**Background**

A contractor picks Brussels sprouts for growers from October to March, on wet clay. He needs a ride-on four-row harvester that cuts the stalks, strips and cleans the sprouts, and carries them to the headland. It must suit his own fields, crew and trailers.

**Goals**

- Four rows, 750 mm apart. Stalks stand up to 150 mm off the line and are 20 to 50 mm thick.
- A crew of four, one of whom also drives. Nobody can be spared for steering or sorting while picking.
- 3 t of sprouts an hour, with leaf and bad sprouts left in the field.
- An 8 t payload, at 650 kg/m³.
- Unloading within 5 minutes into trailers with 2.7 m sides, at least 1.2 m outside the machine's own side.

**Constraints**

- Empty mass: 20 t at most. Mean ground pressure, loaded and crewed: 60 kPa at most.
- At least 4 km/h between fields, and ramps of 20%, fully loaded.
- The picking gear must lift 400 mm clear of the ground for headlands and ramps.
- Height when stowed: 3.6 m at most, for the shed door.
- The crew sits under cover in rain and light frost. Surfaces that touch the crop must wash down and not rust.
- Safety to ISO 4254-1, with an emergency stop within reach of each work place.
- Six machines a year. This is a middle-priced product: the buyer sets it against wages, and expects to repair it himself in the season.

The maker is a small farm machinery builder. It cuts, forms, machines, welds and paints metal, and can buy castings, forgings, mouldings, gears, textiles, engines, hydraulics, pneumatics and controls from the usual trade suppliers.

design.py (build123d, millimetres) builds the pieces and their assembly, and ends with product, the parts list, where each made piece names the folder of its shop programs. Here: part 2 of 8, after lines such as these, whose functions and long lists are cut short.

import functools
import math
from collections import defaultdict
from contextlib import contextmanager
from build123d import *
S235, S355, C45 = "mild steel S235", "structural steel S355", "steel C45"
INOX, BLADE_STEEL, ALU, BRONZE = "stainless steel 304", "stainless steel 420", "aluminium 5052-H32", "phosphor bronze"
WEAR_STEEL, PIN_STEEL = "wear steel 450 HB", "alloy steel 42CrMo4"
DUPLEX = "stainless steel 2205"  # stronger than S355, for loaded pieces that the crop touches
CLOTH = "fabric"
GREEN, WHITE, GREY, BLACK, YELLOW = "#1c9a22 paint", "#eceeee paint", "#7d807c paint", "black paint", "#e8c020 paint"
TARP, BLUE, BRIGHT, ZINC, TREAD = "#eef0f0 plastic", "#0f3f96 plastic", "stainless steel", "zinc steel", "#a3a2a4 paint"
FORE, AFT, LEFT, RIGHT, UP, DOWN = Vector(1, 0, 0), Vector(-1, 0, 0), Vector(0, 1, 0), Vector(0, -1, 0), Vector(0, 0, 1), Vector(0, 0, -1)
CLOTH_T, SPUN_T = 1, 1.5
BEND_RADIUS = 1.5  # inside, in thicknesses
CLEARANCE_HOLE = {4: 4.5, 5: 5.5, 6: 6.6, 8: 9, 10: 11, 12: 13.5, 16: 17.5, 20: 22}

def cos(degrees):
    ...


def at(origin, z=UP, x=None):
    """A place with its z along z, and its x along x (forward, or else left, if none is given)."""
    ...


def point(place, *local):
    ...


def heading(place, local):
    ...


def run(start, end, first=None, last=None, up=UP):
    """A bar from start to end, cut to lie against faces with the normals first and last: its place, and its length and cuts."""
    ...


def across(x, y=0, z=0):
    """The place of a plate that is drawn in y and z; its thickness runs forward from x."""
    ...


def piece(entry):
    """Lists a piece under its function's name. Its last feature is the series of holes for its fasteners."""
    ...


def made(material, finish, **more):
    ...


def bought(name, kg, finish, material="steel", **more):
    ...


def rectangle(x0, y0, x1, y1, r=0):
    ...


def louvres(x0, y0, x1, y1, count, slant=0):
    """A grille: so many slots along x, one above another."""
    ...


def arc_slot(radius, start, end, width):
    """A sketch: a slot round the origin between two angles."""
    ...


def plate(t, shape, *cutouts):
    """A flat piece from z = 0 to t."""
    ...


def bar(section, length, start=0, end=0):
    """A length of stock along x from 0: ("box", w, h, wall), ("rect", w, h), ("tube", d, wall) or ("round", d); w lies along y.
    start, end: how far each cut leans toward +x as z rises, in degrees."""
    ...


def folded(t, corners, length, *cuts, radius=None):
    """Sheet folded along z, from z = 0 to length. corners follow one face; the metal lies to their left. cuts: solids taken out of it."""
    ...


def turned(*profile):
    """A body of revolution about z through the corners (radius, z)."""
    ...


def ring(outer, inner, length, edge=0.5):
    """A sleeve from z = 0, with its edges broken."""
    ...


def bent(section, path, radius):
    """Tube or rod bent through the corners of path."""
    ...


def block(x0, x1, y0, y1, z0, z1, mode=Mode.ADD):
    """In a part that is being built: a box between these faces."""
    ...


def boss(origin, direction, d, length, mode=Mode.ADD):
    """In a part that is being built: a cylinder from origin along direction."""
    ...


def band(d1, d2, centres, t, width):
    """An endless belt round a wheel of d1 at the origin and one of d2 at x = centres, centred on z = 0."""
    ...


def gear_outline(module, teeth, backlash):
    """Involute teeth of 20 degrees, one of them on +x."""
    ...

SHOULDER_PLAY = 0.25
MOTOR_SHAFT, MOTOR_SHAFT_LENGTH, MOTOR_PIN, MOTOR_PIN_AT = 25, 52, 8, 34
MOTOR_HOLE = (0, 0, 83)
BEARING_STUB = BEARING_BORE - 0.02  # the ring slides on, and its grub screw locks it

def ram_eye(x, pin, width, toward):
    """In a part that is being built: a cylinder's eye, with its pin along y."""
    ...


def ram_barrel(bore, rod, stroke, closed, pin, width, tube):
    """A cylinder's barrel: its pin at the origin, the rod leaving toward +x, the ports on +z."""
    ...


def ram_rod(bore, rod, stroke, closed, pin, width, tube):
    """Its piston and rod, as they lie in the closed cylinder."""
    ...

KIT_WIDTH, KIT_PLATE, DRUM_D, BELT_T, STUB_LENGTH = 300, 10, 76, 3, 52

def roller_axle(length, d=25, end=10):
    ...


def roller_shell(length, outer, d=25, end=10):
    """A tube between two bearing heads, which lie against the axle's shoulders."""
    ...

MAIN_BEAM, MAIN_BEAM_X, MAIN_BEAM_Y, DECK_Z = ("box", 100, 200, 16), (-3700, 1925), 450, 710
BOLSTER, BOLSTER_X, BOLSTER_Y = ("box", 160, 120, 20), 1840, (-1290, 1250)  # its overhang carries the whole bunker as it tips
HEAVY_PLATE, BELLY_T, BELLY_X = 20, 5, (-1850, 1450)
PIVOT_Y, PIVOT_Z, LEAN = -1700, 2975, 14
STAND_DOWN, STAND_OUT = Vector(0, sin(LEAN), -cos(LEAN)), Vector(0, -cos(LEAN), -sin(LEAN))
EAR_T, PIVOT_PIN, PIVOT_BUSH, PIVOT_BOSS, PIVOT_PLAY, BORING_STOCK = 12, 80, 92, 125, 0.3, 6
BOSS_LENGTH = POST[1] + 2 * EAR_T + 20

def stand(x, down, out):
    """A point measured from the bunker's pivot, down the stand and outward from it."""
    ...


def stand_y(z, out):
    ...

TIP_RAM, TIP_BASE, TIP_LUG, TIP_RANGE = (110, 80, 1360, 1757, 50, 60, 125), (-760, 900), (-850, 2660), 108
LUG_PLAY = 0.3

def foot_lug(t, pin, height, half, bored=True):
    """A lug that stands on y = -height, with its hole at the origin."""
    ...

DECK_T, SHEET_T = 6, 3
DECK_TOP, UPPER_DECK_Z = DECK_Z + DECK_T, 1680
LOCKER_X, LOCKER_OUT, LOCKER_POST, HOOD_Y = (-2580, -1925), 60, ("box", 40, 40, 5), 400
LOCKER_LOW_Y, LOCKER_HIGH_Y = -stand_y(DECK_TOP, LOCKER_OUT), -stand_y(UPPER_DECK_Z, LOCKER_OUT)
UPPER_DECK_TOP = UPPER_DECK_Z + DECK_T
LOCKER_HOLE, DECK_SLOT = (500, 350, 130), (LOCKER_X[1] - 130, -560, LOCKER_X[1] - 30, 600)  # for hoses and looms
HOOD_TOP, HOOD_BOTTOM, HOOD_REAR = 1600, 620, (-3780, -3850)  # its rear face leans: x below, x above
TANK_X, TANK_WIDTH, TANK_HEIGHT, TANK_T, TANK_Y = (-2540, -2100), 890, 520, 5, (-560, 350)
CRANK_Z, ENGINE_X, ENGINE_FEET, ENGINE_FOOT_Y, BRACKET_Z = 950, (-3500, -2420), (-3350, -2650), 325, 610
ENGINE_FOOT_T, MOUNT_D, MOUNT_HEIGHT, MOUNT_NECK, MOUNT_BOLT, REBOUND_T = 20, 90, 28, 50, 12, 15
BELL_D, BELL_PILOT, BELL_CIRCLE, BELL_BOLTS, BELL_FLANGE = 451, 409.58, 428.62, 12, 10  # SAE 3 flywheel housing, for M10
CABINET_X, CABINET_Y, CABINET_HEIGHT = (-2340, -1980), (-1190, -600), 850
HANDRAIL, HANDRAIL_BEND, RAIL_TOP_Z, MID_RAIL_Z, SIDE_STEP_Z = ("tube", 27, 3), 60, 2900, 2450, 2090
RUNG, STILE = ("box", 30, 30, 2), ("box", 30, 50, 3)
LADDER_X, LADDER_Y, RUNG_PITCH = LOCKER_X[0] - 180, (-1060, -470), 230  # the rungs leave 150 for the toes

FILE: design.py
@made(S235, GREEN)
def make_locker_post():
    """A fifth is the diagonal that braces the upper deck."""
    return bar(LOCKER_POST, 955)


# A locker's door drops onto two pins at its front edge; a turn latch on the rear post holds it shut.
LOCKER_HINGE_X, LOCKER_LATCH_X = LOCKER_X[1] - SHEET_T - LOCKER_POST[1] / 2, LOCKER_X[0] + 17
LOCKER_SLANT, LOCKER_HINGES, LOCKER_LATCH_AT = (UPPER_DECK_Z - DECK_TOP) / cos(LEAN), (160, 800), 480
LOCKER_DOOR_X = (LOCKER_LATCH_X + 12, LOCKER_HINGE_X - 14)


@made(S235, GREEN)
def make_locker_door():
    half = (LOCKER_DOOR_X[1] - LOCKER_DOOR_X[0]) / 2
    grilles = [slot for x in (-225, 15) for y in (70, 540) for slot in louvres(x, y, x + 210, y + 380, 7)]
    return plate(SHEET_T, rectangle(-half, 6, half, LOCKER_SLANT - 45, 6), *grilles)


LATCH, LATCH_TURN, LATCH_SCREWS, LATCH_LIFT = "turn latch with a wing grip and sprung detents at shut and open, stainless", 90, (-24, -44), SHEET_T + 0.2


@bought(LATCH, 0.04, BRIGHT, INOX)
def make_latch_base():
    """It lies on z = 0 beside a sheet of 3, over which the tongue turns."""
    with BuildPart() as part:
        block(-10, 10, -52, 10, 0, SHEET_T)
        boss((0, 0, 0), UP, 8, 10)
        boss((0, 0, 10), UP, 13, 2)
        boss((-7, 0, 0), UP, 3, 6)  # stop
    return part.part


@bought(LATCH, 0.06, BRIGHT, INOX)
def make_latch_lever():
    tongue = plate(9.9 - LATCH_LIFT, [(-10, -10, 8), (44, -7, 5), (44, 7, 5), (-10, 10, 8)], (0, 0, 8.1))
    with BuildPart() as part:
        add(Pos(0, 0, LATCH_LIFT) * tongue)
        extrude(arc_slot(7, 180 - LATCH_TURN, 180, 3.05), amount=6.5, dir=UP, mode=Mode.SUBTRACT)
        block(14, 40, -2, 2, 9, 32)  # grip
    return part.part


# Oil leaves and enters its tank through the floor, below the level: the ports' places, their bore, and the hoses' outsides.
OIL_SUCTIONS, OIL_RETURN, OIL_BORE, SUCTION, RETURN = ((-2170, -140), (-2170, 60)), (-2252, 230), 76, 90, 64


@made(S235, TREAD)
def make_upper_deck():
    (x0, x1), (y0, y1) = LOCKER_X, (LADDER_Y[0] - STILE[1] / 2, LADDER_Y[1] + STILE[1] / 2)
    rim = [*rectangle(x0, -LOCKER_HIGH_Y, x1, LOCKER_HIGH_Y, 10), (x0, y1), (LADDER_X, y1), (LADDER_X, y0), (x0, y0)]
    return plate(DECK_T, rim, rectangle(*DECK_SLOT, 30), *((x, y, SUCTION + 26) for x, y in (*OIL_SUCTIONS, OIL_RETURN)))


@made("rubber EPDM", "black rubber")
def make_deck_grommet():
    x0, y0, x1, y1 = DECK_SLOT
    return plate(3, rectangle(x0 - 9, y0 - 20, x1 + 20, y1 + 20, 30), rectangle(x0 + 6, y0 + 6, x1 - 6, y1 - 6, 24))


@made(S235, GREEN)
def make_ladder_stile():
    """A third is the post of the upper deck's brace."""
    return bar(STILE, UPPER_DECK_Z - DECK_TOP)


@made(S235, TREAD)
def make_ladder_rung():
    return bar(RUNG, LADDER_Y[1] - LADDER_Y[0] - STILE[1])


RAIL_FOOT_Y, RAIL_HEAD_Y, RAIL_X, RAIL_INNER_Y = -1410, -1720, (-2555, -1965), -1215
RAIL_RISE = RAIL_TOP_Z - UPPER_DECK_TOP
OUTER_RAIL_PATH = [(0, 0, 0), (0, 0, 130), (0, RAIL_HEAD_Y - RAIL_FOOT_Y, RAIL_RISE)]
OUTER_RAIL_PATH += [(RAIL_X[1] - RAIL_X[0], y, z) for _, y, z in OUTER_RAIL_PATH[::-1]]
REAR_RAIL_TOP = RAIL_TOP_Z - 80
LADDER_HOOP_PATH = [(0, 0, 0), (0, 0, 1130), (250, 0, 1130), (250, 0, CABINET_HEIGHT + 10)]
TANK_HANDLE_PATH = [(0, 0, 0), (-130, 0, 0), (-130, 0, 380), (0, 0, 380)]


def rail_y(z):
    """The middle of the leaning handrail at that height."""
    return RAIL_FOOT_Y + (RAIL_HEAD_Y - RAIL_FOOT_Y) * (z - UPPER_DECK_TOP - 130) / (RAIL_RISE - 130)


RAIL_GAP = HANDRAIL[1] / 2 * math.hypot(1, (RAIL_HEAD_Y - RAIL_FOOT_Y) / (RAIL_RISE - 130))
RAIL_LEAN = math.degrees(math.atan2(RAIL_FOOT_Y - RAIL_HEAD_Y, RAIL_RISE - 130))
SIDE_STEP_Y = rail_y(SIDE_STEP_Z) - 5
REAR_RAIL_PATH = [(0, 0, 0), (0, 0, REAR_RAIL_TOP - UPPER_DECK_TOP), (0, rail_y(REAR_RAIL_TOP) + RAIL_GAP + 3.8 - RAIL_INNER_Y, REAR_RAIL_TOP - UPPER_DECK_TOP)]


@made(S355, GREEN)
def make_outer_handrail():
    return bent(HANDRAIL, OUTER_RAIL_PATH, HANDRAIL_BEND)


@made(S355, GREEN)
def make_rear_handrail():
    return bent(HANDRAIL, REAR_RAIL_PATH, HANDRAIL_BEND)


@made(S355, GREEN)
def make_side_knee_rail():
    return bar(HANDRAIL, RAIL_X[1] - RAIL_X[0] - HANDRAIL[1])


@made(S355, GREEN)
def make_rear_knee_rail():
    return bar(HANDRAIL, RAIL_INNER_Y - HANDRAIL[1] / 2 - rail_y(MID_RAIL_Z) - RAIL_GAP, end=RAIL_LEAN)


@made(S235, GREEN)
def make_side_step():
    """It is welded between the outer handrail's legs, and down its inner flange to the rear handrail."""
    width = RAIL_INNER_Y + SHEET_T / 2 - SIDE_STEP_Y
    return folded(SHEET_T, [(width, -90), (width, 0), (0, 0), (0, -90)], RAIL_X[1] - RAIL_X[0] - HANDRAIL[1])


@made(S355, GREEN)
def make_ladder_hoop():
    return bent(HANDRAIL, LADDER_HOOP_PATH, HANDRAIL_BEND)


@made(S355, GREEN)
def make_hoop_rung():
    return bar(HANDRAIL, 440 - HANDRAIL[1])


@made(S235, TREAD)
def make_hoop_step():
    return plate(DECK_T, rectangle(-12, 0, LADDER_HOOP_PATH[2][0] + 12, 440 - HANDRAIL[1], 4))


def tank_base(*ports):
    return plate(DECK_T, rectangle(-35, 0, TANK_X[1] - TANK_X[0] + 35, TANK_WIDTH, 8), *((x - TANK_X[0], y - TANK_Y[0], OIL_BORE) for x, y in ports))


@made(S235, GREEN)
def make_oil_tank_base():
    return tank_base(*OIL_SUCTIONS, OIL_RETURN)


@made(S235, GREEN)
def make_fuel_tank_base():
    return tank_base()


@made(S235, GREEN)
def make_tank_shell():
    length = TANK_X[1] - TANK_X[0]
    filler = Solid.make_cylinder(35, 20, Plane((110, TANK_HEIGHT - 10, 140), z_dir=LEFT))
    return folded(TANK_T, [(length, TANK_HEIGHT), (0, TANK_HEIGHT), (0, 0)], TANK_WIDTH - 2 * TANK_T, filler)


GAUGE_AT = (35, 430)  # from the tank's right end, and above its floor


@bought("weld-on oil level gauge 130 x 40, steel frame with a sight glass", 0.3, BLACK)
def make_oil_gauge():
    """Its two ports are drilled through the wall once it is welded on"""
    frame = plate(16, rectangle(-65, -20, 65, 20, 10))
    with BuildPart() as part:
        add(frame)
        block(-48, 48, -8, 8, 13, 16, Mode.SUBTRACT)
    return part.part


BAFFLE_Y, BAFFLE_HEIGHT = 130, 300


@made(S235, GREEN)
def make_tank_baffle():
    """The returning oil must rise over it, and sheds its air before it is drawn again."""
    length = TANK_X[1] - TANK_X[0] - TANK_T
    return plate(SHEET_T, [(TANK_T, 25), (TANK_T + 25, 0), (length, 0), (length, BAFFLE_HEIGHT), (TANK_T, BAFFLE_HEIGHT)])


# The port in a tank's front, for the case drains or the fuel: from the tank's right end, above its floor, the largest hose's diameter.
TANK_PORT, STUB_HEIGHT = (200, 58, 26), 12
SPARE_SOCKETS = ((70, 150), (300, 150))  # blind ones on the fuel tank's top


@made(S235, GREEN)
def make_tank_front():
    y, z, d = TANK_PORT
    return plate(TANK_T, rectangle(TANK_T, 0, TANK_WIDTH - TANK_T, TANK_HEIGHT - TANK_T), (y, z, d - 4))


@functools.cache
def hose_stub(d):
    def build():
        return ring(d + 14, min(d - 4, OIL_BORE), STUB_HEIGHT)
    build.__name__ = f"make_hose_stub_{d}"
    return piece({"bought": f"weld-on steel socket with union, for hoses up to {d}", "material": "steel", "finish": GREEN})(build)


@made(S235, GREEN)
def make_tank_end():
    length = TANK_X[1] - TANK_X[0]
    return plate(TANK_T, [(0, 0), (length, 0), (length, TANK_HEIGHT), (0, TANK_HEIGHT, (1 + BEND_RADIUS) * TANK_T)])


@made(S355, GREEN)
def make_tank_handle():
    return bent(HANDRAIL, TANK_HANDLE_PATH, HANDRAIL_BEND)


@bought("weld-in filler neck 70 with breather cap", 0.5, BLACK)
def make_filler_cap():
    return turned((32, -8), (34.9, -8), (34.9, 0), (45, 0), (45, 3), (35, 3), (35, 22), (48, 22), (48, 44), (42, 50), (0, 50), (0, 40), (32, 40))


# The engine's hood swings up about its front top edge, on two gas springs; shut, its sills lie on the deck and a turn latch holds one.
HOOD_HALF, HOOD_HINGE, HOOD_HINGE_Y, HOOD_PIN = HOOD_Y + 2, (-2610, 1622), 300, 10
LUG_REACH = LOCKER_X[0] + SHEET_T - HOOD_HINGE[0]
HOOD_SILL_X, HOOD_SILL_WIDTH, HOOD_LATCH_X = (-3640, -2820), 36, -3560
STRUT_FOOT, STRUT_HEAD, STRUT_OUT, STRUT_STROKE, STRUT_EYE = (-3200, 650), (-2860, HOOD_TOP - 2 - LUG_REACH), 1205, 250, 12  # the last: the width of its eyes
STRUT_Y = HOOD_Y - HEAVY_PLATE - (SHOULDER_PLAY + STRUT_EYE) / 2
GAS_STRUT = (19, 10, STRUT_STROKE, STRUT_OUT - STRUT_STROKE)  # bore, rod, stroke, closed length; the two give 430 Nm against the open hood's 380
GAS_SPRING = "gas spring 10/22, 1205 long, 250 stroke, 900 N, eyes for 10 mm pins"


def hood_angle(strut):
    """The angle between the two ends of a gas spring of that length, seen from the hood's hinge."""
    a, b = math.dist(HOOD_HINGE, STRUT_FOOT), math.dist(HOOD_HINGE, STRUT_HEAD)
    return math.degrees(math.acos((a * a + b * b - strut * strut) / (2 * a * b)))


HOOD_OPENS = hood_angle(STRUT_OUT) - hood_angle(math.dist(STRUT_FOOT, STRUT_HEAD))


@made(S235, GREEN)
def make_hood_side():
    rise, sill, tie = HOOD_TOP - HOOD_BOTTOM, DECK_TOP - HOOD_BOTTOM, MAIN_BEAM_X[0] - LOCKER_X[0] - 4
    rear = [x - LOCKER_X[0] for x in HOOD_REAR]
    return plate(2, [(-4, sill + 3), (-4, rise), (rear[1], rise, 5), (rear[0], 0), (tie, 0), (tie, sill + 1), (-200, sill + 1)], *louvres(-1165, 110, -990, 830, 12, 70), *louvres(-700, 790, -90, 900, 3), (-230, 330, 40))


@made(S235, GREEN)
def make_hood_top():
    rise, width = HOOD_TOP - HOOD_BOTTOM, 2 * HOOD_HALF - 4
    rear = [x - LOCKER_X[0] for x in HOOD_REAR]
    back = at((rear[0], 0, 0), (-rise, rear[1] - rear[0], 0), UP) * Pos(0, 0, -5)
    grille = [back * plate(10, slot) for slot in louvres(80, 110, width - 80, 700, 12)]
    outlet = [Solid.make_box(22, 10, width - 240, Plane((rear[1] + 70 + 38 * k, rise - 5, 120))) for k in range(5)]
    return folded(2, [(-4, rise), (rear[1], rise), (rear[0], 0)], width, *grille, *outlet)


@made(S235, GREEN)
def make_hood_sill():
    return plate(SHEET_T, rectangle(HOOD_SILL_X[0], -HOOD_SILL_WIDTH / 2, HOOD_SILL_X[1], HOOD_SILL_WIDTH / 2))


@made(S235, GREEN)
def make_hood_hinge_eye():
    low = HOOD_TOP - HOOD_HINGE[1]
    return plate(KIT_PLATE, [(-260, low), (14, low), (14, 14, 13), (-14, 14, 13), (-260, low + 8)], (0, 0, HOOD_PIN + LUG_PLAY))


@made(S235, GREEN)
def make_tapped_lug():
    """For the hood's hinges, both ends of its gas springs, and the elevator's stay. It stands on x = LUG_REACH."""
    return plate(HEAVY_PLATE, [(-13, -13, 12), (LUG_REACH, -13), (LUG_REACH, 45), (-13, 13, 12)])


STRUT_NECK, STRUT_ROD = 50, 300  # from an eye's centre to the tube; from the other eye's to the back of the piston


@bought(GAS_SPRING, 0.8, BLACK)
def make_gas_spring_tube():
    """Its eye is at the origin, and the rod leaves toward +x."""
    piston = STRUT_OUT - STRUT_ROD
    with BuildPart() as part:
        boss((STRUT_NECK, 0, 0), FORE, GAS_STRUT[0] + 3, piston + 28 - STRUT_NECK)
        boss((piston + 12, 0, 0), AFT, GAS_STRUT[0], STRUT_STROKE + 12, Mode.SUBTRACT)
        boss((piston, 0, 0), FORE, GAS_STRUT[1] + 0.1, 30, Mode.SUBTRACT)
        block(0, STRUT_NECK, -STRUT_EYE / 2, STRUT_EYE / 2, -6, 6)
        ram_eye(0, HOOD_PIN, STRUT_EYE, 1)
    return part.part


@bought(GAS_SPRING, 0.2, "chrome")
def make_gas_spring_rod():
    """As it lies when the spring is fully in."""
    piston, eye = STRUT_OUT - STRUT_ROD - STRUT_STROKE, STRUT_OUT - STRUT_STROKE
    with BuildPart() as part:
        boss((piston, 0, 0), FORE, GAS_STRUT[0] - 0.1, 12)
        boss((piston, 0, 0), FORE, GAS_STRUT[1], STRUT_ROD - 16)
        ram_eye(eye, HOOD_PIN, STRUT_EYE, -1)
    return part.part


# The engine's left side is its hot one: no oil or fuel runs there. Silencer and tail pipe are lagged, and stand behind shields with air on both sides.
EXHAUST_Y, SILENCER_X, SILENCER_Z, SILENCER_D, TAIL_PIPE_X, TAIL_PIPE_D, TAIL_PIPE_END = 215, (-880, -330), 430, 200, -580, 80, -370  # from the flywheel's face and the crank
SHIELD_GAP, SHIELD_T, SHIELD_STUDS = 20, 1.5, (100, 490)
SHIELD_REACH = SILENCER_D / 2 + SHIELD_GAP
SHIELDS = [at((TAIL_PIPE_X, EXHAUST_Y, TAIL_PIPE_END + SHIELD_GAP), UP, LEFT), across(SILENCER_X[0] - SHIELD_GAP, EXHAUST_Y, SILENCER_Z)]


@bought("six-cylinder diesel engine 129 kW at 2200 rpm, 750 Nm at 1500, SAE 3 housing, with 24 V starter, alternator, air cleaner, and lagged silencer and tail pipe", 620, GREY, "cast iron")
def make_engine():
    """The origin is on the crank's axis, in the flywheel housing's face."""
    rear = ENGINE_X[0] - ENGINE_X[1]
    with BuildPart() as part:
        block(rear + 90, -130, -170, 170, -170, 300)  # crankcase
        block(rear + 140, -200, -130, 130, -380, -170)  # sump
        block(rear + 100, -140, -125, 125, 300, 470)  # head and rocker cover
        boss((0, 0, 0), AFT, BELL_D, 130)  # flywheel housing
        boss((rear, 0, 0), FORE, 190, 90)  # crank pulley
        boss((rear, 0, 180), FORE, 90, 90)  # fan hub
        boss((rear, 0, 180), FORE, 540, 40)
        boss((rear + 100, -235, 150), FORE, 150, 190)  # alternator
        boss((-130, 215, -40), AFT, 110, 260)  # starter
        boss((SILENCER_X[0], EXHAUST_Y, SILENCER_Z), FORE, SILENCER_D, SILENCER_X[1] - SILENCER_X[0])
        boss((TAIL_PIPE_X, EXHAUST_Y, SILENCER_Z), DOWN, TAIL_PIPE_D, SILENCER_Z - TAIL_PIPE_END)
        for place in SHIELDS:
            for z in SHIELD_STUDS:
                boss(point(place, SHIELD_REACH, 0, z), RIGHT, 24, SHIELD_REACH)
        boss((-700, -225, 440), FORE, 230, 420)  # air cleaner
        for x in ENGINE_FEET:
            x, z = x - ENGINE_X[1], BRACKET_Z + MOUNT_HEIGHT - CRANK_Z
            block(x - 50, x + 50, -ENGINE_FOOT_Y - 45, ENGINE_FOOT_Y + 45, z, z + ENGINE_FOOT_T)
            block(x - 50, x + 50, -170, 170, z, -170)
        boss((0, 0, 0), AFT, BELL_PILOT, 8, Mode.SUBTRACT)
    return part.part


@made(INOX, BRIGHT)
def make_exhaust_shield():
    r = SHIELD_REACH
    return folded(SHIELD_T, [(-30, r), (r, r), (r, -r), (TAIL_PIPE_D / 2 + SHIELD_GAP, -r)], SILENCER_X[1] - SILENCER_X[0] + 2 * SHIELD_GAP)


# A mount is two halves, with the chassis bracket between their rubbers. Its bolt clamps the engine's foot, the halves' two steel sleeves and the rebound
# plate to one column; the bracket touches only rubber.
@bought("half of a centre-bonded rubber engine mount 90 x 28, neck 50, with a steel sleeve 30 x 13.5, for 5 kN", 0.4, "black rubber", "rubber")
def make_engine_mount():
    """As fitted; its bonded sleeve is drawn in one with the rubber"""
    bore, neck, r, middle = CLEARANCE_HOLE[MOUNT_BOLT] / 2, MOUNT_NECK / 2, MOUNT_D / 2, -HEAVY_PLATE / 2
    return turned((bore, middle), (neck - 1, middle), (neck, middle + 1), (neck, 0), (r, 0), (r, MOUNT_HEIGHT - 3), (r - 3, MOUNT_HEIGHT), (bore, MOUNT_HEIGHT))


@made(S355, ZINC)
def make_rebound_plate():
    """It is the bolt's nut, and is square for a spanner."""
    r = MOUNT_D / 2
    return plate(REBOUND_T, rectangle(-r, -r, r, r, 25))


# A gearbox on the flywheel housing turns four pumps side by side at the engine's speed: the two for travel below, those for the working oil above.
SAE_B, SAE_C = (101.6, 146, 12, 12), (127, 181, 16, 20)  # two-bolt pump flanges: pilot, bolt spacing, bolt, thickness
PUMP_DRIVE_LENGTH, PUMP_PAD, PUMP_PAD_R = 190, (140, 125), 115  # the pads lie so far beside, and above or below, the crank
TRAVEL_PUMP_LENGTH, STACK_SECTIONS, CONVEYOR_SECTIONS, GEAR_PUMP_HALF, PUMP_INLET = 290, (180, 145, 110), (160,), (65, 80), (90, 130)
PUMP_X = ENGINE_X[1] + PUMP_DRIVE_LENGTH


@bought("four-pad pump drive 1:1, 200 kW, SAE 3 housing with flywheel coupling, two SAE C and two SAE B pads", 120, GREY, "cast iron")
def make_pump_drive():
    (y, z), neck = PUMP_PAD, 65
    case = plate(PUMP_DRIVE_LENGTH - neck, rectangle(-y - PUMP_PAD_R, -z - PUMP_PAD_R, y + PUMP_PAD_R, z + PUMP_PAD_R, PUMP_PAD_R))
    with BuildPart() as part:
        boss((0, 0, 0), AFT, BELL_PILOT - 0.1, 6)
        boss((0, 0, 0), FORE, BELL_D, BELL_FLANGE)
        boss((0, 0, 0), FORE, 380, neck)
        add(across(neck) * case)
        for s in (-1, 1):
            for height, flange in ((-z, SAE_C), (z, SAE_B)):
                boss((PUMP_DRIVE_LENGTH, s * y, height), AFT, flange[0], 12, Mode.SUBTRACT)
    return part.part


def pump_flange(pilot, spacing, d, t):
    """In a part that is being built: a pump's flange on x = 0, with its bolts on y."""
    boss((0, 0, 0), AFT, pilot - 0.1, 10)
    block(0, t, -spacing / 2 - 1.25 * d, spacing / 2 + 1.25 * d, -pilot / 2 - 6, pilot / 2 + 6)
    boss((0, 0, 0), FORE, pilot, 80)


@bought("variable piston pump 75 cm3 for a closed circuit, 420 bar, SAE C, with charge pump and 24 V proportional control", 52, BLACK, "cast iron")
def make_travel_pump():
    with BuildPart() as part:
        pump_flange(*SAE_C)
        block(85, TRAVEL_PUMP_LENGTH - 40, -95, 95, -100, 95)
        block(100, 220, -60, 60, 95, 140)  # control valve
        boss((TRAVEL_PUMP_LENGTH, 0, 0), AFT, 120, TRAVEL_PUMP_LENGTH)  # charge pump
    return part.part


def gear_pump(sections):
    """Sections of these lengths in a row, under one inlet."""
    (width, height), ends = GEAR_PUMP_HALF, [sum(sections[:k + 1]) for k in range(len(sections))]
    with BuildPart() as part:
        pump_flange(*SAE_B)
        boss((0, 0, 0), FORE, 100, ends[-1])
        for start, end in zip([50, *ends], ends):
            block(start + 6, end, -width, width, -height, height)
        block(PUMP_INLET[0] - 52, ends[-1] - 15, -52, 52, height, PUMP_INLET[1])
    return part.part


@bought("triple gear pump 75 + 42 + 18 cm3, 280 bar, SAE B flange with a 25 mm splined shaft, on one inlet", 48, BLACK, "cast iron")
def make_pump_stack():
    return gear_pump(STACK_SECTIONS)


@bought("gear pump 45 cm3, 280 bar, SAE B", 17, BLACK, "cast iron")
def make_conveyor_pump():
    return gear_pump(CONVEYOR_SECTIONS)


COOLER_HOSE_Y, COOLER_HOSE_Z, HOSE_CLAMP_X, HOSE_CLAMP_BOLTS = -290, (810, 890), -2950, (590, 650)


@bought("twin hose clamp for 64 mm, DIN 3015, on a steel stand", 1.8, BLACK)
def make_hose_clamp():
    with BuildPart() as part:
        block(-20, 20, -HOOD_Y, 6 - HOOD_Y, HOSE_CLAMP_BOLTS[0] - 20, DECK_Z - 24)
        block(-20, 20, -HOOD_Y, COOLER_HOSE_Y + 4, DECK_Z - 32, DECK_Z - 24)
        block(-20, 20, COOLER_HOSE_Y - 4, COOLER_HOSE_Y + 4, DECK_Z - 32, COOLER_HOSE_Z[0])
        block(-20, 20, COOLER_HOSE_Y - 48, COOLER_HOSE_Y + 48, COOLER_HOSE_Z[0] - 45, COOLER_HOSE_Z[1] + 45)
        for z in COOLER_HOSE_Z:
            boss((-20, COOLER_HOSE_Y, z), FORE, RETURN, 40, Mode.SUBTRACT)
    return part.part


@bought("combined water, charge-air and oil cooler 760 x 800, with an oil bypass for 400 l/min", 60, BLACK, "aluminium")
def make_cooler():
    with BuildPart() as part:
        block(-35, 45, -380, 380, 0, 12)
        block(-35, 45, -330, 330, 12, 70)
        block(-60, 60, -380, 380, 70, 840)
        boss((60, 0, CRANK_Z + 180 - DECK_Z), FORE, 600, 130)  # fan cowl
        boss((60, 0, CRANK_Z + 180 - DECK_Z), FORE, 570, 130, Mode.SUBTRACT)
    return part.part


def footed(length, width, height):
    """In a part that is being built: a box on a base with a bolting ear at each end."""
    block(-length / 2 - 35, length / 2 + 35, -width / 2, width / 2, 0, 6)
    block(-length / 2, length / 2, -width / 2, width / 2, 6, height)


@bought("battery pack 24 V 140 Ah in its tray, with isolator and fuses", 72, "black plastic", "lead")
def make_battery_pack():
    with BuildPart() as part:
        footed(460, 380, 220)
        for y in (-130, 130):
            boss((170, y, 220), UP, 20, 22)
    return part.part


@bought("hydraulic valve bank, 8 sections with 24 V solenoids and port reliefs, main relief, priority and dump valve, 160 l/min, 280 bar", 38, BLACK, "cast iron")
def make_valve_bank():
    with BuildPart() as part:
        footed(400, 110, 100)
        with Locations(*((50 * k - 175, 0, 60) for k in range(8))):
            Cylinder(19, 250, rotation=(90, 0, 0))
    return part.part


@bought("two rotary flow dividers, 160 and 88 l/min into four each, with reliefs and dump valves, on a return manifold of 50 bore, 280 bar", 52, BLACK, "cast iron")
def make_flow_divider():
    with BuildPart() as part:
        footed(280, 350, 40)
        for y in (-125, 0, 125):
            block(-140, 140, y - 50, y + 50, 40, 110)
    return part.part


@bought("return-line oil filter 10 um, 500 l/min, with clogging switch", 12, "#20408a paint", "aluminium")
def make_oil_filter():
    with BuildPart() as part:
        footed(150, 150, 150)
        boss((0, 0, 150), UP, 140, 230)
    return part.part


@bought("hydraulically driven air compressor 8 bar with dryer and 20 l receiver", 48, "#20408a paint")
def make_compressor():
    with BuildPart() as part:
        footed(400, 200, 40)
        boss((-200, 0, 160), FORE, 260, 400)
        block(-150, 60, -90, 90, 260, 450)
        boss((60, 0, 350), FORE, 90, 130)
    return part.part


LEVER_STAND, LEVER_EARS, LEVERS, LEVER_PITCH = 540, [(-15, -45), (-15, 45)], 5, 50


@bought("lever station on a stand: five proportional levers for tipping, folding and unloading, CAN node, 24 V", 9, BLACK, "aluminium")
def make_lever_station():
    half = LEVERS * LEVER_PITCH / 2
    with BuildPart() as part:
        block(-40, 15, -60, 60, 0, 6)
        block(-15, 15, -20, 20, 0, LEVER_STAND)
        block(-70, 15, -half - 10, half + 10, LEVER_STAND, LEVER_STAND + 20)
        for y in (LEVER_PITCH * (k + 0.5) - half for k in range(LEVERS)):
            block(-60, 15, y - 22, y + 22, LEVER_STAND, LEVER_STAND + 170)
            boss((-25, y, LEVER_STAND + 170), UP, 10, 90)
            boss((-25, y, LEVER_STAND + 250), UP, 26, 40)
    return part.part


@bought("stainless switch cabinet IP65 with PLC, safety relays, valve drivers and fuses on pull-out plates behind two side doors, and filter fans, 24 V", 65, BRIGHT, INOX)
def make_cabinet():
    """Its doors lift off to the right, one below the side step and one above."""
    depth, width = CABINET_X[1] - CABINET_X[0], CABINET_Y[1] - CABINET_Y[0]
    with BuildPart() as part:
        block(-35, depth + 35, 0, width, 0, 6)
        block(0, depth, 0, width, 6, CABINET_HEIGHT)
        for k in range(3):
            block(-12, 0, 130, width - 130, 110 + 250 * k, 270 + 250 * k)  # filter fans
            block(-12, -6, 160, width - 160, 135 + 250 * k, 245 + 250 * k, Mode.SUBTRACT)
        for low, high in ((25, SIDE_STEP_Z - UPPER_DECK_TOP - 110), (SIDE_STEP_Z - UPPER_DECK_TOP + 20, CABINET_HEIGHT - 20)):
            block(15, depth - 60, -6, 0, low, high)
            boss((45, 0, (low + high) / 2), RIGHT, 24, 12)  # lock
    return part.part


# ======================================================================== Bunker
BUNKER_X, FLOOR_Z, LEFT_WALL_Y, RIM_Z, WALL_OUT = 1708, 830, 1490, 2215, -120
CHINE = ((1250, FLOOR_Z), (LEFT_WALL_Y, 1100))
WALL_T, END_T, CHEEK_Y, CHEEK_Z = 5, 6, -1040, 2980
END_FACE = BUNKER_X + END_T
RIB, RIM, RIB_X = ("box", 60, 60, 5), ("box", 50, 50, 5), (-1678, -860, 0, 860, 1678)
FLOOR_RIB_X = sorted([*RIB_X, *((a + b) / 2 for a, b in zip(RIB_X, RIB_X[1:]))])
LEFT_RIB = ("box", 60, 50, 5)
PIVOT_TUBE, PIVOT_TUBE_X = ("tube", 102, 12), BOLSTER_X - BOSS_LENGTH / 2 - 1
WALL_FOOT_Y, LIP_DOWN = stand_y(FLOOR_Z, WALL_OUT), PIVOT_TUBE[1] / 2
HOOD_Z, HOOD_TUBE, HOOD_RIGHT_Y, HOOD_LEFT_Y = 2680, ("box", 40, 40, 5), -800, LEFT_WALL_Y + WALL_T + RIM[1]
HOOD_TAIL_X, HOOD_TAIL_Y, HOOD_HEM_Z, HOOD_BOWS = -2080, 855, 2175, [847 * k for k in range(-2, 3)]
TIP_BEAM, TIP_STUB, TIP_STUB_Z = ("box", 100, 100, 10), ("box", 90, 100, 10), TIP_LUG[1] + 115  # the beam ties the two stubs that the cylinders push on
ANCHOR, ANCHOR_Y, ANCHOR_Z, ANCHOR_X, ANCHOR_TAIL = ("box", 120, 120, 10), 280, 2745, 1806, 80
REAR_LAMP = Vector(20 - ANCHOR_X - ANCHOR_TAIL, ANCHOR_Y, HOOD_Z)
TREAD_BOWS = [HOOD_BOWS[0] * (1 - k / 6) for k in range(13)]  # under the tread plate they lie closer
HOOD_PANEL_X, HOOD_PANEL = 1697, (ANCHOR_Y - ANCHOR[1] / 2 - HOOD_RIGHT_Y) / 2
HOOD_PANEL_Y, LINING_T = (HOOD_RIGHT_Y, HOOD_RIGHT_Y + HOOD_PANEL, ANCHOR_Y + ANCHOR[1] / 2), 2
INLET_X, INLET_Y = 1300, (620, 1480)
INLET_ROOF, INLET_BEND, INLET_TOE = [(405, 325), (170, 225), (0, 0)], 300, 495  # forward and up from its rear edge; its mouth leans as the elevator does
BUNKER_VALVE = (-1050, 2470)
HINGE_Y, HINGE_Z, HINGE_BUSH = -1550, 3075, 40
CHINE_NORMAL = Vector(0, CHINE[1][1] - CHINE[0][1], CHINE[0][0] - CHINE[1][0]).normalized()
RIB_OUT = WALL_OUT + WALL_T + RIB[2] / 2 + 0.05
RIB_FOOT_Z = FLOOR_Z - WALL_T
RIGHT_RIB = run(stand(0, LIP_DOWN + 3 * WALL_T, RIB_OUT), (0, stand_y(RIB_FOOT_Z, RIB_OUT), RIB_FOOT_Z), None, UP, STAND_OUT)
FLOOR_RIB_Y = (stand_y(RIB_FOOT_Z, RIB_OUT + RIB[2] / 2), CHINE[0][0])
FLOOR_RIB_Z = RIB_FOOT_Z - RIB[2] / 2


def yz(p):
    return p.Y, p.Z


WALL_HEAD = yz(stand(0, LIP_DOWN, WALL_OUT))


@made(INOX, BRIGHT)
def make_bunker_floor():
    return plate(WALL_T, rectangle(-BUNKER_X, WALL_FOOT_Y, BUNKER_X, CHINE[0][0] - 40))


@made(INOX, BRIGHT)
def make_bunker_right_wall():
    foot = yz(Vector(0, WALL_FOOT_Y, FLOOR_Z))
    return folded(WALL_T, [foot, WALL_HEAD, yz(stand(0, LIP_DOWN, 10))], 2 * BUNKER_X)


@made(INOX, BRIGHT)
def make_bunker_left_wall():
    return folded(WALL_T, [(LEFT_WALL_Y, RIM_Z), CHINE[1], CHINE[0], (CHINE[0][0] - 40, FLOOR_Z)], 2 * BUNKER_X)


@made(INOX, BRIGHT)
def make_bunker_end():
    low = RIB_FOOT_Z - RIB[2]
    return plate(END_T, [(stand_y(low, -55), low), (CHINE[0][0] + 20, low), (HOOD_LEFT_Y, CHINE[1][1] - 20), (HOOD_LEFT_Y, RIM_Z), (HOOD_RIGHT_Y, RIM_Z),
                         (HOOD_RIGHT_Y, HOOD_Z), (CHEEK_Y, HOOD_Z), (CHEEK_Y, CHEEK_Z), (stand_y(CHEEK_Z, -55), CHEEK_Z)])


@made(S355, GREEN)
def make_right_rib():
    return bar(RIB, *RIGHT_RIB[1])


@made(S235, GREEN)
def make_rib_gusset():
    return plate(WALL_T, [(0, -150), (90, -150), (400, -22), (400, 22), (90, 150), (0, 150)])


@made(S355, GREEN)
def make_floor_rib():
    return bar(RIB, FLOOR_RIB_Y[1] - FLOOR_RIB_Y[0])


@made(S355, GREEN)
def make_left_rib():
    return bar(LEFT_RIB, RIM_Z - RIM[2] - CHINE[1][1])


@made(S355, GREEN)
def make_chine_rib():
    return bar(LEFT_RIB, math.dist(*CHINE) - 4)


@made(INOX, BRIGHT)
def make_left_rim():
    return bar(RIM, 2 * BUNKER_X)


@made(INOX, BRIGHT)
def make_end_rim():
    return bar(RIM, LEFT_WALL_Y - HOOD_RIGHT_Y)


@made(S355, GREEN)
def make_pivot_tube():
    return bar(PIVOT_TUBE, 2 * PIVOT_TUBE_X)


def hinge_ear():
    """Corners of the ear that carries a belt frame, in y and z from the bunker's pivot."""
    y, z = HINGE_Y - PIVOT_Y, HINGE_Z - PIVOT_Z
    return [(y + 65, CHEEK_Z - PIVOT_Z), (y + 40, z + 42, 30), (y - 40, z + 42, 30)], (y, z, HINGE_BUSH + LUG_PLAY)


@made(DUPLEX, BRIGHT)
def make_bunker_cheek():
    ear, bore = hinge_ear()
    y, z, top = TIP_LUG[0] - PIVOT_Y, TIP_LUG[1] - PIVOT_Z, CHEEK_Z - PIVOT_Z
    rim = [(-70, 75, 65), (-90, -60, 65), (170, -420, 60), (y + 48, -420, 30), (y + 48, z + 175, 10), (CHEEK_Y - PIVOT_Y, z + 175), (CHEEK_Y - PIVOT_Y, top), *ear, (90, 75)]
    return plate(HEAVY_PLATE, rim, bore, (0, 0, PIVOT_TUBE[1] + 0.4))


@made(DUPLEX, BRIGHT)
def make_spout_cheek():
    ear, bore = hinge_ear()
    wall = lambda z: (stand_y(z, WALL_OUT) - PIVOT_Y, z - PIVOT_Z)
    return plate(HEAVY_PLATE, [wall(HOOD_Z), (CHEEK_Y - PIVOT_Y, HOOD_Z - PIVOT_Z), (CHEEK_Y - PIVOT_Y, CHEEK_Z - PIVOT_Z), *ear, wall(CHEEK_Z + 20)], bore)

@made(INOX, BRIGHT)
def make_spout_lip():
    """It lifts the sprouts from the wall onto the belt, and leaves no gap that one could fall through."""
    crest, foot = (HINGE_Y + 27, HINGE_Z - 72), (stand_y(2450, WALL_OUT), 2450)
    return folded(4, [yz(stand(0, LIP_DOWN, WALL_OUT + 20)), crest, foot], BUNKER_X - SPOUT_X - HEAVY_PLATE)


@made(INOX, BRIGHT)
def make_spout_divider():
    """It shuts the way between the two belts."""
    return plate(WALL_T, rectangle(-SPOUT_X, stand_y(HOOD_Z, WALL_OUT), SPOUT_X, CHEEK_Y))


GATE_T, GATE_LENGTH, GATE_REACH, GATE_TRAVEL = 5, 1560, 465, 50  # it reaches out from the middle of the tip beam
GATE_BOLTS = [GATE_LENGTH * (k + 0.5) / 4 for k in range(4)]


@made(DUPLEX, BRIGHT)
def make_spout_gate():
    """A slide under the tip beam, set by its slots to leave a mouth of 100 to 150. The layer on the belt is then 110 deep at most, between guides of 140."""
    slots = [at((0, -1, z), LEFT, FORE) * plate(GATE_T + 2, rectangle(-7, -7, GATE_TRAVEL + 7, 7, 6)) for z in GATE_BOLTS]
    return folded(GATE_T, [(-GATE_REACH, 45), (-GATE_REACH, 0), (GATE_TRAVEL + 25, 0)], GATE_LENGTH, *slots, radius=2 * GATE_T)


@made("PP", "#cfe0e6 plastic")
def make_spout_flap():
    return plate(2, [(0, -50), (0, 0), (-130, 240), (-330, 510), (-400, 480), (-400, 0), (-380, -50)])


@made(S355, GREEN)
def make_tip_stub():
    return bar(TIP_STUB, BOLSTER_X + 70 - END_FACE - HEAVY_PLATE)


@made(S355, GREEN)
def make_tip_lug():
    return foot_lug(HEAVY_PLATE, TIP_RAM[4], 65, 45)


@made(PIN_STEEL, ZINC)
def make_pivot_pin():
    r, length = PIVOT_PIN / 2 - 0.05, BOSS_LENGTH + 150
    return turned((0, 8), (r + 10, 8), (r + 12, 6), (r + 12, 0), (r, 0), (r, 3 - length), (r - 3, -length), (0, -length))


@made(DUPLEX, BRIGHT)
def make_anchor_beam():
    return bar(ANCHOR, 2 * ANCHOR_X + ANCHOR_TAIL)


@made(DUPLEX, BRIGHT)
def make_anchor_post():
    return bar(("box", ANCHOR[1], 40, 5), HOOD_Z - ANCHOR[2] - RIM_Z)


@made(INOX, BRIGHT)
def make_hood_post():
    """The same post hangs the spreader and the track skirts, and backs a strap of the sorter room."""
    return bar(HOOD_TUBE, HOOD_Z - HOOD_TUBE[2] - RIM_Z)


@made(S235, GREEN)
def make_hood_left_rail():
    return bar(HOOD_TUBE, END_FACE - HOOD_TAIL_X)


@made(DUPLEX, BRIGHT)
def make_tip_beam():
    return bar(TIP_BEAM, 2 * BUNKER_X)


@made(DUPLEX, BRIGHT)
def make_hood_left_bow():
    return bar(HOOD_TUBE, HOOD_LEFT_Y - HOOD_TUBE[1] - ANCHOR_Y - ANCHOR[1] / 2)


@made(S355, GREEN)
def make_hood_right_bow():
    return bar(HOOD_TUBE, ANCHOR_Y - ANCHOR[1] / 2 - HOOD_RIGHT_Y)


@made(INOX, BRIGHT)
def make_hood_panel():
    """Behind the cloth, three of these shut each end of the hood, and hold the crop when the bunker tips."""
    return plate(SHEET_T, rectangle(0, RIM_Z, HOOD_PANEL, HOOD_Z - HOOD_TUBE[2]))


@made(INOX, BRIGHT)
def make_hood_lining():
    """Three of these lie under the bows. When the bunker tips, the crop presses them onto the bows, and doesn't reach the cloth."""
    return plate(LINING_T, rectangle(-HOOD_PANEL_X, 0, HOOD_PANEL_X, HOOD_PANEL))


HOOD_TREAD_Y = -300


@made(CLOTH, TARP)
def make_hood_top_cover():
    """Its right side runs on under the tread plate, which clamps it to every bow."""
    front, left = END_FACE + CLOTH_T, HOOD_LEFT_Y + CLOTH_T
    rim = [(front, HOOD_RIGHT_Y), (front, INLET_Y[0]), (INLET_X, INLET_Y[0]), (INLET_X, INLET_Y[1]), (front, INLET_Y[1]), (front, left),
           (HOOD_TAIL_X - CLOTH_T, left), (HOOD_TAIL_X - CLOTH_T, HOOD_TAIL_Y - CLOTH_T), (-front, HOOD_TAIL_Y - CLOTH_T), (-front, HOOD_RIGHT_Y)]
    return plate(CLOTH_T, rim, rectangle(-110, ANCHOR_Y - 60, 110, ANCHOR_Y + 60, 10))


@made(CLOTH, TARP)
def make_hood_side_cover():
    return plate(CLOTH_T, rectangle(HOOD_TAIL_X, HOOD_HEM_Z, END_FACE, HOOD_Z))


@made(CLOTH, TARP)
def make_hood_end_cover():
    a, b, low, left = ANCHOR_Y - ANCHOR[1] / 2 - 2, ANCHOR_Y + ANCHOR[1] / 2 + 2, HOOD_Z - ANCHOR[2] - 2, HOOD_TAIL_Y - CLOTH_T
    return plate(CLOTH_T, [(HOOD_RIGHT_Y + 2, HOOD_HEM_Z), (left, HOOD_HEM_Z), (left, HOOD_Z), (b, HOOD_Z), (b, low), (a, low), (a, HOOD_Z), (HOOD_RIGHT_Y + 2, HOOD_Z)])


@made(CLOTH, TARP)
def make_hood_corner_cover():
    return plate(CLOTH_T, rectangle(HOOD_TAIL_Y - CLOTH_T, HOOD_HEM_Z, HOOD_LEFT_Y + CLOTH_T, HOOD_Z))


@made(CLOTH, TARP)
def make_hood_tail_gusset():
    return plate(CLOTH_T, rectangle(HOOD_TAIL_X, HOOD_HEM_Z, -END_FACE, HOOD_Z))


@made(ALU, TREAD)
def make_hood_tread_plate():
    return plate(SHEET_T, rectangle(-BUNKER_X + 2, HOOD_RIGHT_Y - 10, BUNKER_X - 2, HOOD_TREAD_Y, 5))


@made(INOX, BRIGHT, inside=BLACK)
def make_inlet_roof():
    return folded(2, INLET_ROOF, INLET_Y[1] - INLET_Y[0] - 4, radius=INLET_BEND)


@made(INOX, BRIGHT)
def make_inlet_cheek():
    (brow, crown, heel), end = INLET_ROOF, END_FACE - INLET_X
    return plate(2, [heel, (end, 0), (end, 4), (INLET_TOE, 4, 5), brow, (*crown, INLET_BEND + 2)])


# ======================================================================== Unloading belts
# A frame's x runs along its belt from the hinge, y out of the carrying side, z along the drums.
UNLOAD_X, UNLOAD_WIDTH, UNLOAD_LENGTH, UNLOAD_LEAN, UNLOAD_DRUM = 910, 1582, 1410, 2.5, 114
UNLOAD_PLATE, UNLOAD_EDGE, STIFFENER = 12, 26, ("box", 20, 50, 2.5)
FOLD_RAM, FOLD_ARM, FOLD_RANGE, FOLD_LUG_T = (50, 36, 900, 1280, 20, 25, 60), 580, (-90, 10), 12
FOLD_OUT = UNLOAD_WIDTH / 2 + UNLOAD_PLATE + STIFFENER[1] + HEAVY_PLATE + (SHOULDER_PLAY + FOLD_RAM[5]) / 2  # of each cylinder from the belt's middle
ANCHOR_FORK = FOLD_RAM[5] + 1.5
SPOUT_X = UNLOAD_X - UNLOAD_WIDTH / 2 - UNLOAD_PLATE - 1 - HEAVY_PLATE  # the inner face of each cheek between the belts
UNLOAD_TIE, SLIDER, WHEEL_PINS = ("box", 60, 60, 3), ("box", 50, 25, 2.5), 36
SLIDERS = [350 * k for k in range(-2, 3)]  # from the belt's middle
MODULE, PINION_TEETH, WHEEL_TEETH, GEAR_WIDTH, BACKLASH = 4, 20, 32, 15, 0.2
GEAR_SEAT, WHEEL_BORE, PINION_HUB = 9, 40, (60, 20)  # the seat is measured from the drum tube's end
PINION_X = UNLOAD_LENGTH - MODULE * (PINION_TEETH + WHEEL_TEETH) / 2
GUIDE_DEPTH, CAP_X, CAP_FOOT = 200, (UNLOAD_LENGTH - 48, UNLOAD_LENGTH + 95), 135
# Its reliefs let a fold cylinder push 14.7 kN and pull 14.2; fully out, it buckles at 51 kN.
FOLD_CYLINDER = "hydraulic cylinder 50/36 x 900 with load-holding valves that relieve at 75 and 150 bar, swivel eyes for 20 mm pins, 210 bar"
WIDE_AXLE, WIDE_AXLE_END, LAGGING_T, FOLD_SPIGOT = 40, 30, 3, 24
TAKE_UP_X, TAKE_UP_IN, TAKE_UP_SCREW = 62, 13, 110  # the lug along the frame, the screw from the side plate, its length
SPANNER_WINDOW, STIFFENER_X = rectangle(100, -26, 155, 26, 10), 170  # an open spanner reaches the screw's head from outside, and swings 60 degrees
EDGE_SKIRT = [(2, 135), (2, 112), (50, UNLOAD_DRUM / 2 + BELT_T + 2)]  # from the side plate, and above the belt's middle
WIDE_ROLLER = "conveyor roller 114 x 1582 with sealed bearings, fixed axle tapped M16"


@made(DUPLEX, BRIGHT)
def make_unloading_side():
    """It is so thick that the tips of the bearing's bolts stay clear of the gear wheel."""
    top, slot, tensioning_slot = UNLOAD_LENGTH + 60, 22, rectangle(-28, -FOLD_SPIGOT / 2, 17, FOLD_SPIGOT / 2, 11)
    return plate(UNLOAD_PLATE, [(-50, -50, 48), (PINION_X - 130, -50), (PINION_X - 60, -76), (top, -76, 10), (top, -slot), (UNLOAD_LENGTH - slot, -slot, slot - 1), (UNLOAD_LENGTH - slot, slot, slot - 1),
                                (top, slot), (top, CAP_FOOT, 10), (CAP_X[0], CAP_FOOT, 10), (PINION_X - 60, 76), (PINION_X - 130, 50), (-50, 50, 48)], tensioning_slot, SPANNER_WINDOW, (PINION_X, *MOTOR_HOLE[1:]))


@made(S235, GREEN)
def make_unloading_stiffener():
    return bar(STIFFENER, PINION_X - 75 - STIFFENER_X)


@made(S235, GREEN)
def make_unloading_tie():
    return bar(UNLOAD_TIE, UNLOAD_WIDTH)


@made(S235, GREEN)
def make_slider_rail():
    """The loaded run of the belt slides on five of these; the outer two hold its edges up to the skirts."""
    return bar(SLIDER, UNLOAD_LENGTH - 160)


@made(S355, GREEN)
def make_fold_boss():
    return plate(HEAVY_PLATE, (0, 0, 46))


@made(INOX, "#cfccc4 paint")
def make_unloading_guide():
    return plate(2, [(70, 32), (PINION_X - 140, 32), (PINION_X - 70, 74), (CAP_X[1], 74), (CAP_X[1], GUIDE_DEPTH - 50, 15), (FOLD_ARM + 200, GUIDE_DEPTH - 10), (70, GUIDE_DEPTH, 15)])


@made(INOX, "#cfccc4 paint")
def make_bearing_cap():
    return folded(2, [(CAP_FOOT, 0), (82, 0), (82, 48), (-82, 48), (-82, -UNLOAD_PLATE - 12)][::-1], CAP_X[1] - CAP_X[0])


@made(INOX, "#cfccc4 paint")
def make_bearing_cap_lid():
    return plate(2, [(84, -UNLOAD_PLATE), (84, 50, 5), (-84, 50, 5), (-84, -UNLOAD_PLATE)])


@made(INOX, BRIGHT)
def make_edge_skirt():
    """It overlaps the belt's edge, and roofs the gears and the gap beside them."""
    return folded(2, EDGE_SKIRT, CAP_X[1] - 70)


@made(S355, GREEN)
def make_take_up_lug():
    """Its screw pushes the tail axle along the slot, and so tensions and tracks the belt."""
    return plate(HEAVY_PLATE, [(-25, 0), (25, 0), (15, 2 * TAKE_UP_IN, 6), (-15, 2 * TAKE_UP_IN, 6)])


DRUM_TUBE = ("tube", UNLOAD_DRUM - 2 * LAGGING_T, 4)
DRUM_PLUG, PLUG_LENGTH = DRUM_TUBE[1] - 2 * DRUM_TUBE[2], 36


@made(S235, GREY)
def make_unloading_drum_tube():
    return bar(DRUM_TUBE, UNLOAD_WIDTH - 2 * UNLOAD_EDGE)


@bought("drum lagging 3 mm, food-grade rubber sleeve 108 x 1530 with a diamond pattern, cold-bonded", 1.9, "black rubber", "rubber")
def make_drum_lagging():
    return ring(UNLOAD_DRUM, DRUM_TUBE[1], UNLOAD_WIDTH - 2 * UNLOAD_EDGE)


@made(S355, GREY)
def make_unloading_drum_end():
    """z = 0 is the tube's end."""
    r, stub, tip = DRUM_PLUG / 2 - 0.1, BEARING_STUB / 2, UNLOAD_EDGE + UNLOAD_PLATE + 42
    seat, end = WHEEL_BORE / 2 + 0.03, GEAR_SEAT + GEAR_WIDTH
    return turned((0, -PLUG_LENGTH), (r - 1, -PLUG_LENGTH), (r, 1 - PLUG_LENGTH), (r, 0), (WHEEL_PINS + 11, 0), (WHEEL_PINS + 11, GEAR_SEAT), (seat, GEAR_SEAT), (seat, end), (seat - 1, end + 1), (stub, end + 1), (stub, tip - 1), (stub - 1, tip), (0, tip))


def spur_gear(teeth, bore, width=GEAR_WIDTH):
    return plate(width, gear_outline(MODULE, teeth, BACKLASH), (0, 0, bore))


@made(C45, "blackened steel")
def make_unloading_wheel():
    return spur_gear(WHEEL_TEETH, WHEEL_BORE)


@made(C45, "blackened steel")
def make_unloading_pinion():
    teeth = spur_gear(PINION_TEETH, MOTOR_SHAFT)
    with BuildPart() as part:
        add(teeth)
        boss((0, 0, GEAR_WIDTH), UP, *PINION_HUB)
        boss((0, 0, 0), UP, MOTOR_SHAFT, GEAR_WIDTH + PINION_HUB[1], Mode.SUBTRACT)
    return part.part


@bought(WIDE_ROLLER, 21, "bright steel")
def make_wide_roller_axle():
    return roller_axle(UNLOAD_WIDTH, WIDE_AXLE, WIDE_AXLE_END)


@bought(WIDE_ROLLER, 18, ZINC)
def make_wide_roller_shell():
    return roller_shell(UNLOAD_WIDTH, UNLOAD_DRUM, WIDE_AXLE, WIDE_AXLE_END)


@bought("conveyor belt 1530 x 3180, food-grade PVC, with a hinged lacing", 18, BLUE, "rubber")
def make_unloading_belt():
    return band(UNLOAD_DRUM, UNLOAD_DRUM, UNLOAD_LENGTH, BELT_T, UNLOAD_WIDTH - 2 * UNLOAD_EDGE)


@made(BRONZE, "bronze")
def make_fold_bush():
    """Its spigot stands in the side plate's slot, so that the frame's weight doesn't hang on the bolt's friction."""
    r, grip, spigot, tip = HINGE_BUSH / 2, HEAVY_PLATE + 2, FOLD_SPIGOT / 2 - 0.15, 1 - UNLOAD_PLATE
    return turned((8.75, tip), (spigot - 0.5, tip), (spigot, tip + 0.5), (spigot, 0), (r - 0.5, 0), (r, 0.5), (r, grip), (r + 8, grip), (r + 8, grip + 5), (8.75, grip + 5))


@made(S355, GREEN)
def make_anchor_lug():
    return foot_lug(FOLD_LUG_T, FOLD_RAM[4], ANCHOR_Z - HOOD_Z, 38)


@made(S355, GREEN)
def make_tapped_anchor_lug():
    return foot_lug(HEAVY_PLATE, FOLD_RAM[4], ANCHOR_Z - HOOD_Z, 38, bored=False)


@bought(FOLD_CYLINDER, 8.5, GREEN)
def make_fold_cylinder_barrel():
    return ram_barrel(*FOLD_RAM)


@bought(FOLD_CYLINDER, 10.2, "chrome")
def make_fold_cylinder_rod():
    return ram_rod(*FOLD_RAM)


# ======================================================================== Conveyors
# x runs from the tail drum to the head drum, y out of the carrying side. Each: tail, head, the side that carries.  #
CROSS_CONVEYOR = (Vector(4277, 1630, 790), Vector(4277, -1090, 790), UP)
FEED_ELEVATOR = (Vector(4130, -1160, 380), Vector(3610, -1160, 1540), FORE)
# Sieve and sorter lie in one line. The cleated sieve web lays the sprouts on the sorter web the way that this runs, 140 lower, and they have a second to settle before the camera.
WEB_X = 3400
SIEVE_WEB = (Vector(WEB_X, -1245, 1100), Vector(WEB_X, -480, 1600), UP)
SORTER_WEB = (Vector(WEB_X, -435, 1460), Vector(WEB_X, 915, 1460), UP)
MAIN_ELEVATOR = (Vector(2620, 1220, 620), Vector(1890, 1220, 2980), FORE)
# The spreader crosses the bunker from corner to corner and has three outlets, which take over from each other as their heaps rise.
SPREADER = (Vector(1560, 1190, 2470), Vector(-1150, -560, 2470), UP)
SIDE_T, SIDE_BELOW, SIDE_ABOVE, SIDE_TAIL, SIDE_HEAD, BOOT_REACH = 4, 70, 145, 70, 95, 330
COVERED_SIDE, SPREADER_SIDE, DRUM_PLATE, LET_IN, PAD, PAD_T, PAD_Y = 100, 160, 75, 0.15, 44, 16, -15  # the first two are measured from the belt's middle line, the third from the drum
SIDE_OUTSIDE = KIT_WIDTH / 2 + SIDE_T
KIT_BELT, FLIGHTS, CLEATS = KIT_WIDTH - 10, (30, 220), (50, 150)  # height and pitch, on a level belt and on an elevator
KIT_OUTSIDE, BED_LENGTH, BED_START = KIT_WIDTH / 2 + KIT_PLATE, 550, 80
BOOT, BOOT_RADIUS = [(50, -96), (-166, -96), (34, BOOT_REACH - 8)], 96  # a trough round the tail drum, which the cleats sweep
ELEVATOR_HOOD, ELEVATOR_APRON = [(105, 135), (105, -70), (43, -156)], ((-130, -100), (-180, -222))  # from the head drum
# A sprout leaves the sorter web at 1 m/s. The ejectors blow square to its path, 80 past the drum, and the splitter's edge stands 155 past it and 220 below the web.
# There a sound sprout's centre is 65 beyond the edge; a puff of 1.5 m/s brings a reject down 70 short of it, and one of 1 m/s still 35.
EJECTOR_AT, EJECTOR_TILT, SPLITTER_Y, SPLITTER_Z = (123, 82), 38, SORTER_WEB[1].Y + 155, 1280  # the bar is placed from the sorter's head drum
PLOUGHS, PLOUGH_ANGLE, PLOUGH_GATE, PLOUGH_HEIGHT = (1050, 2350), 30, 270, 30  # where each meets the spreader's sides


def span(conveyor):
    return round((conveyor[1] - conveyor[0]).length)


def conveyor_place(conveyor):
    toward = (conveyor[1] - conveyor[0]).normalized()
    return at(conveyor[0], toward.cross(conveyor[2]), toward)


def on_conveyor(conveyor, y, axis, value):
    """The point of a conveyor's middle plane that lies y off its centre line and has that coordinate."""
    base = conveyor_place(conveyor)
    start, toward = point(base, 0, y), heading(base, FORE)
    return start + toward * ((value - start.dot(axis)) / toward.dot(axis))


PLAIN_HEAD, PLAIN_TAIL = [(SIDE_HEAD, -SIDE_BELOW, 10), (SIDE_HEAD, SIDE_ABOVE, 15)], [(-SIDE_TAIL, SIDE_ABOVE, 15), (-SIDE_TAIL, -SIDE_BELOW, 15)]
HOODED_HEAD = [(-90, -SIDE_BELOW), (-25, -162, 10), (45, -162, 10), (110, -72, 10), (110, SIDE_ABOVE, 15)]
BOOT_TAIL = [(170, BOOT_REACH, 15), (32, BOOT_REACH, 10), (-174, -101, BOOT_RADIUS + 5), (70, -101, 15), (110, -SIDE_BELOW)]
HEAD_CHEEK = [(-330, -SIDE_BELOW), (-330, -200, 10), (-185, -230, 10), (115, -140, 30), (115, COVERED_SIDE, 10), (-330, COVERED_SIDE)]  # from the main elevator's head drum


def conveyor_side(conveyor, head=PLAIN_HEAD, tail=PLAIN_TAIL):
    """head: corners round the head drum, measured from it; tail: the remaining ones."""
    length, x, y = span(conveyor), DRUM_PLATE + LET_IN, SIDE_BELOW + LET_IN
    tensioning_slot, seat = rectangle(-25, -6.75, 12, 6.75, 6), rectangle(length - x, -y, length + x, y)
    return plate(SIDE_T, [*((length + x, *rest) for x, *rest in head), *tail], seat, tensioning_slot)
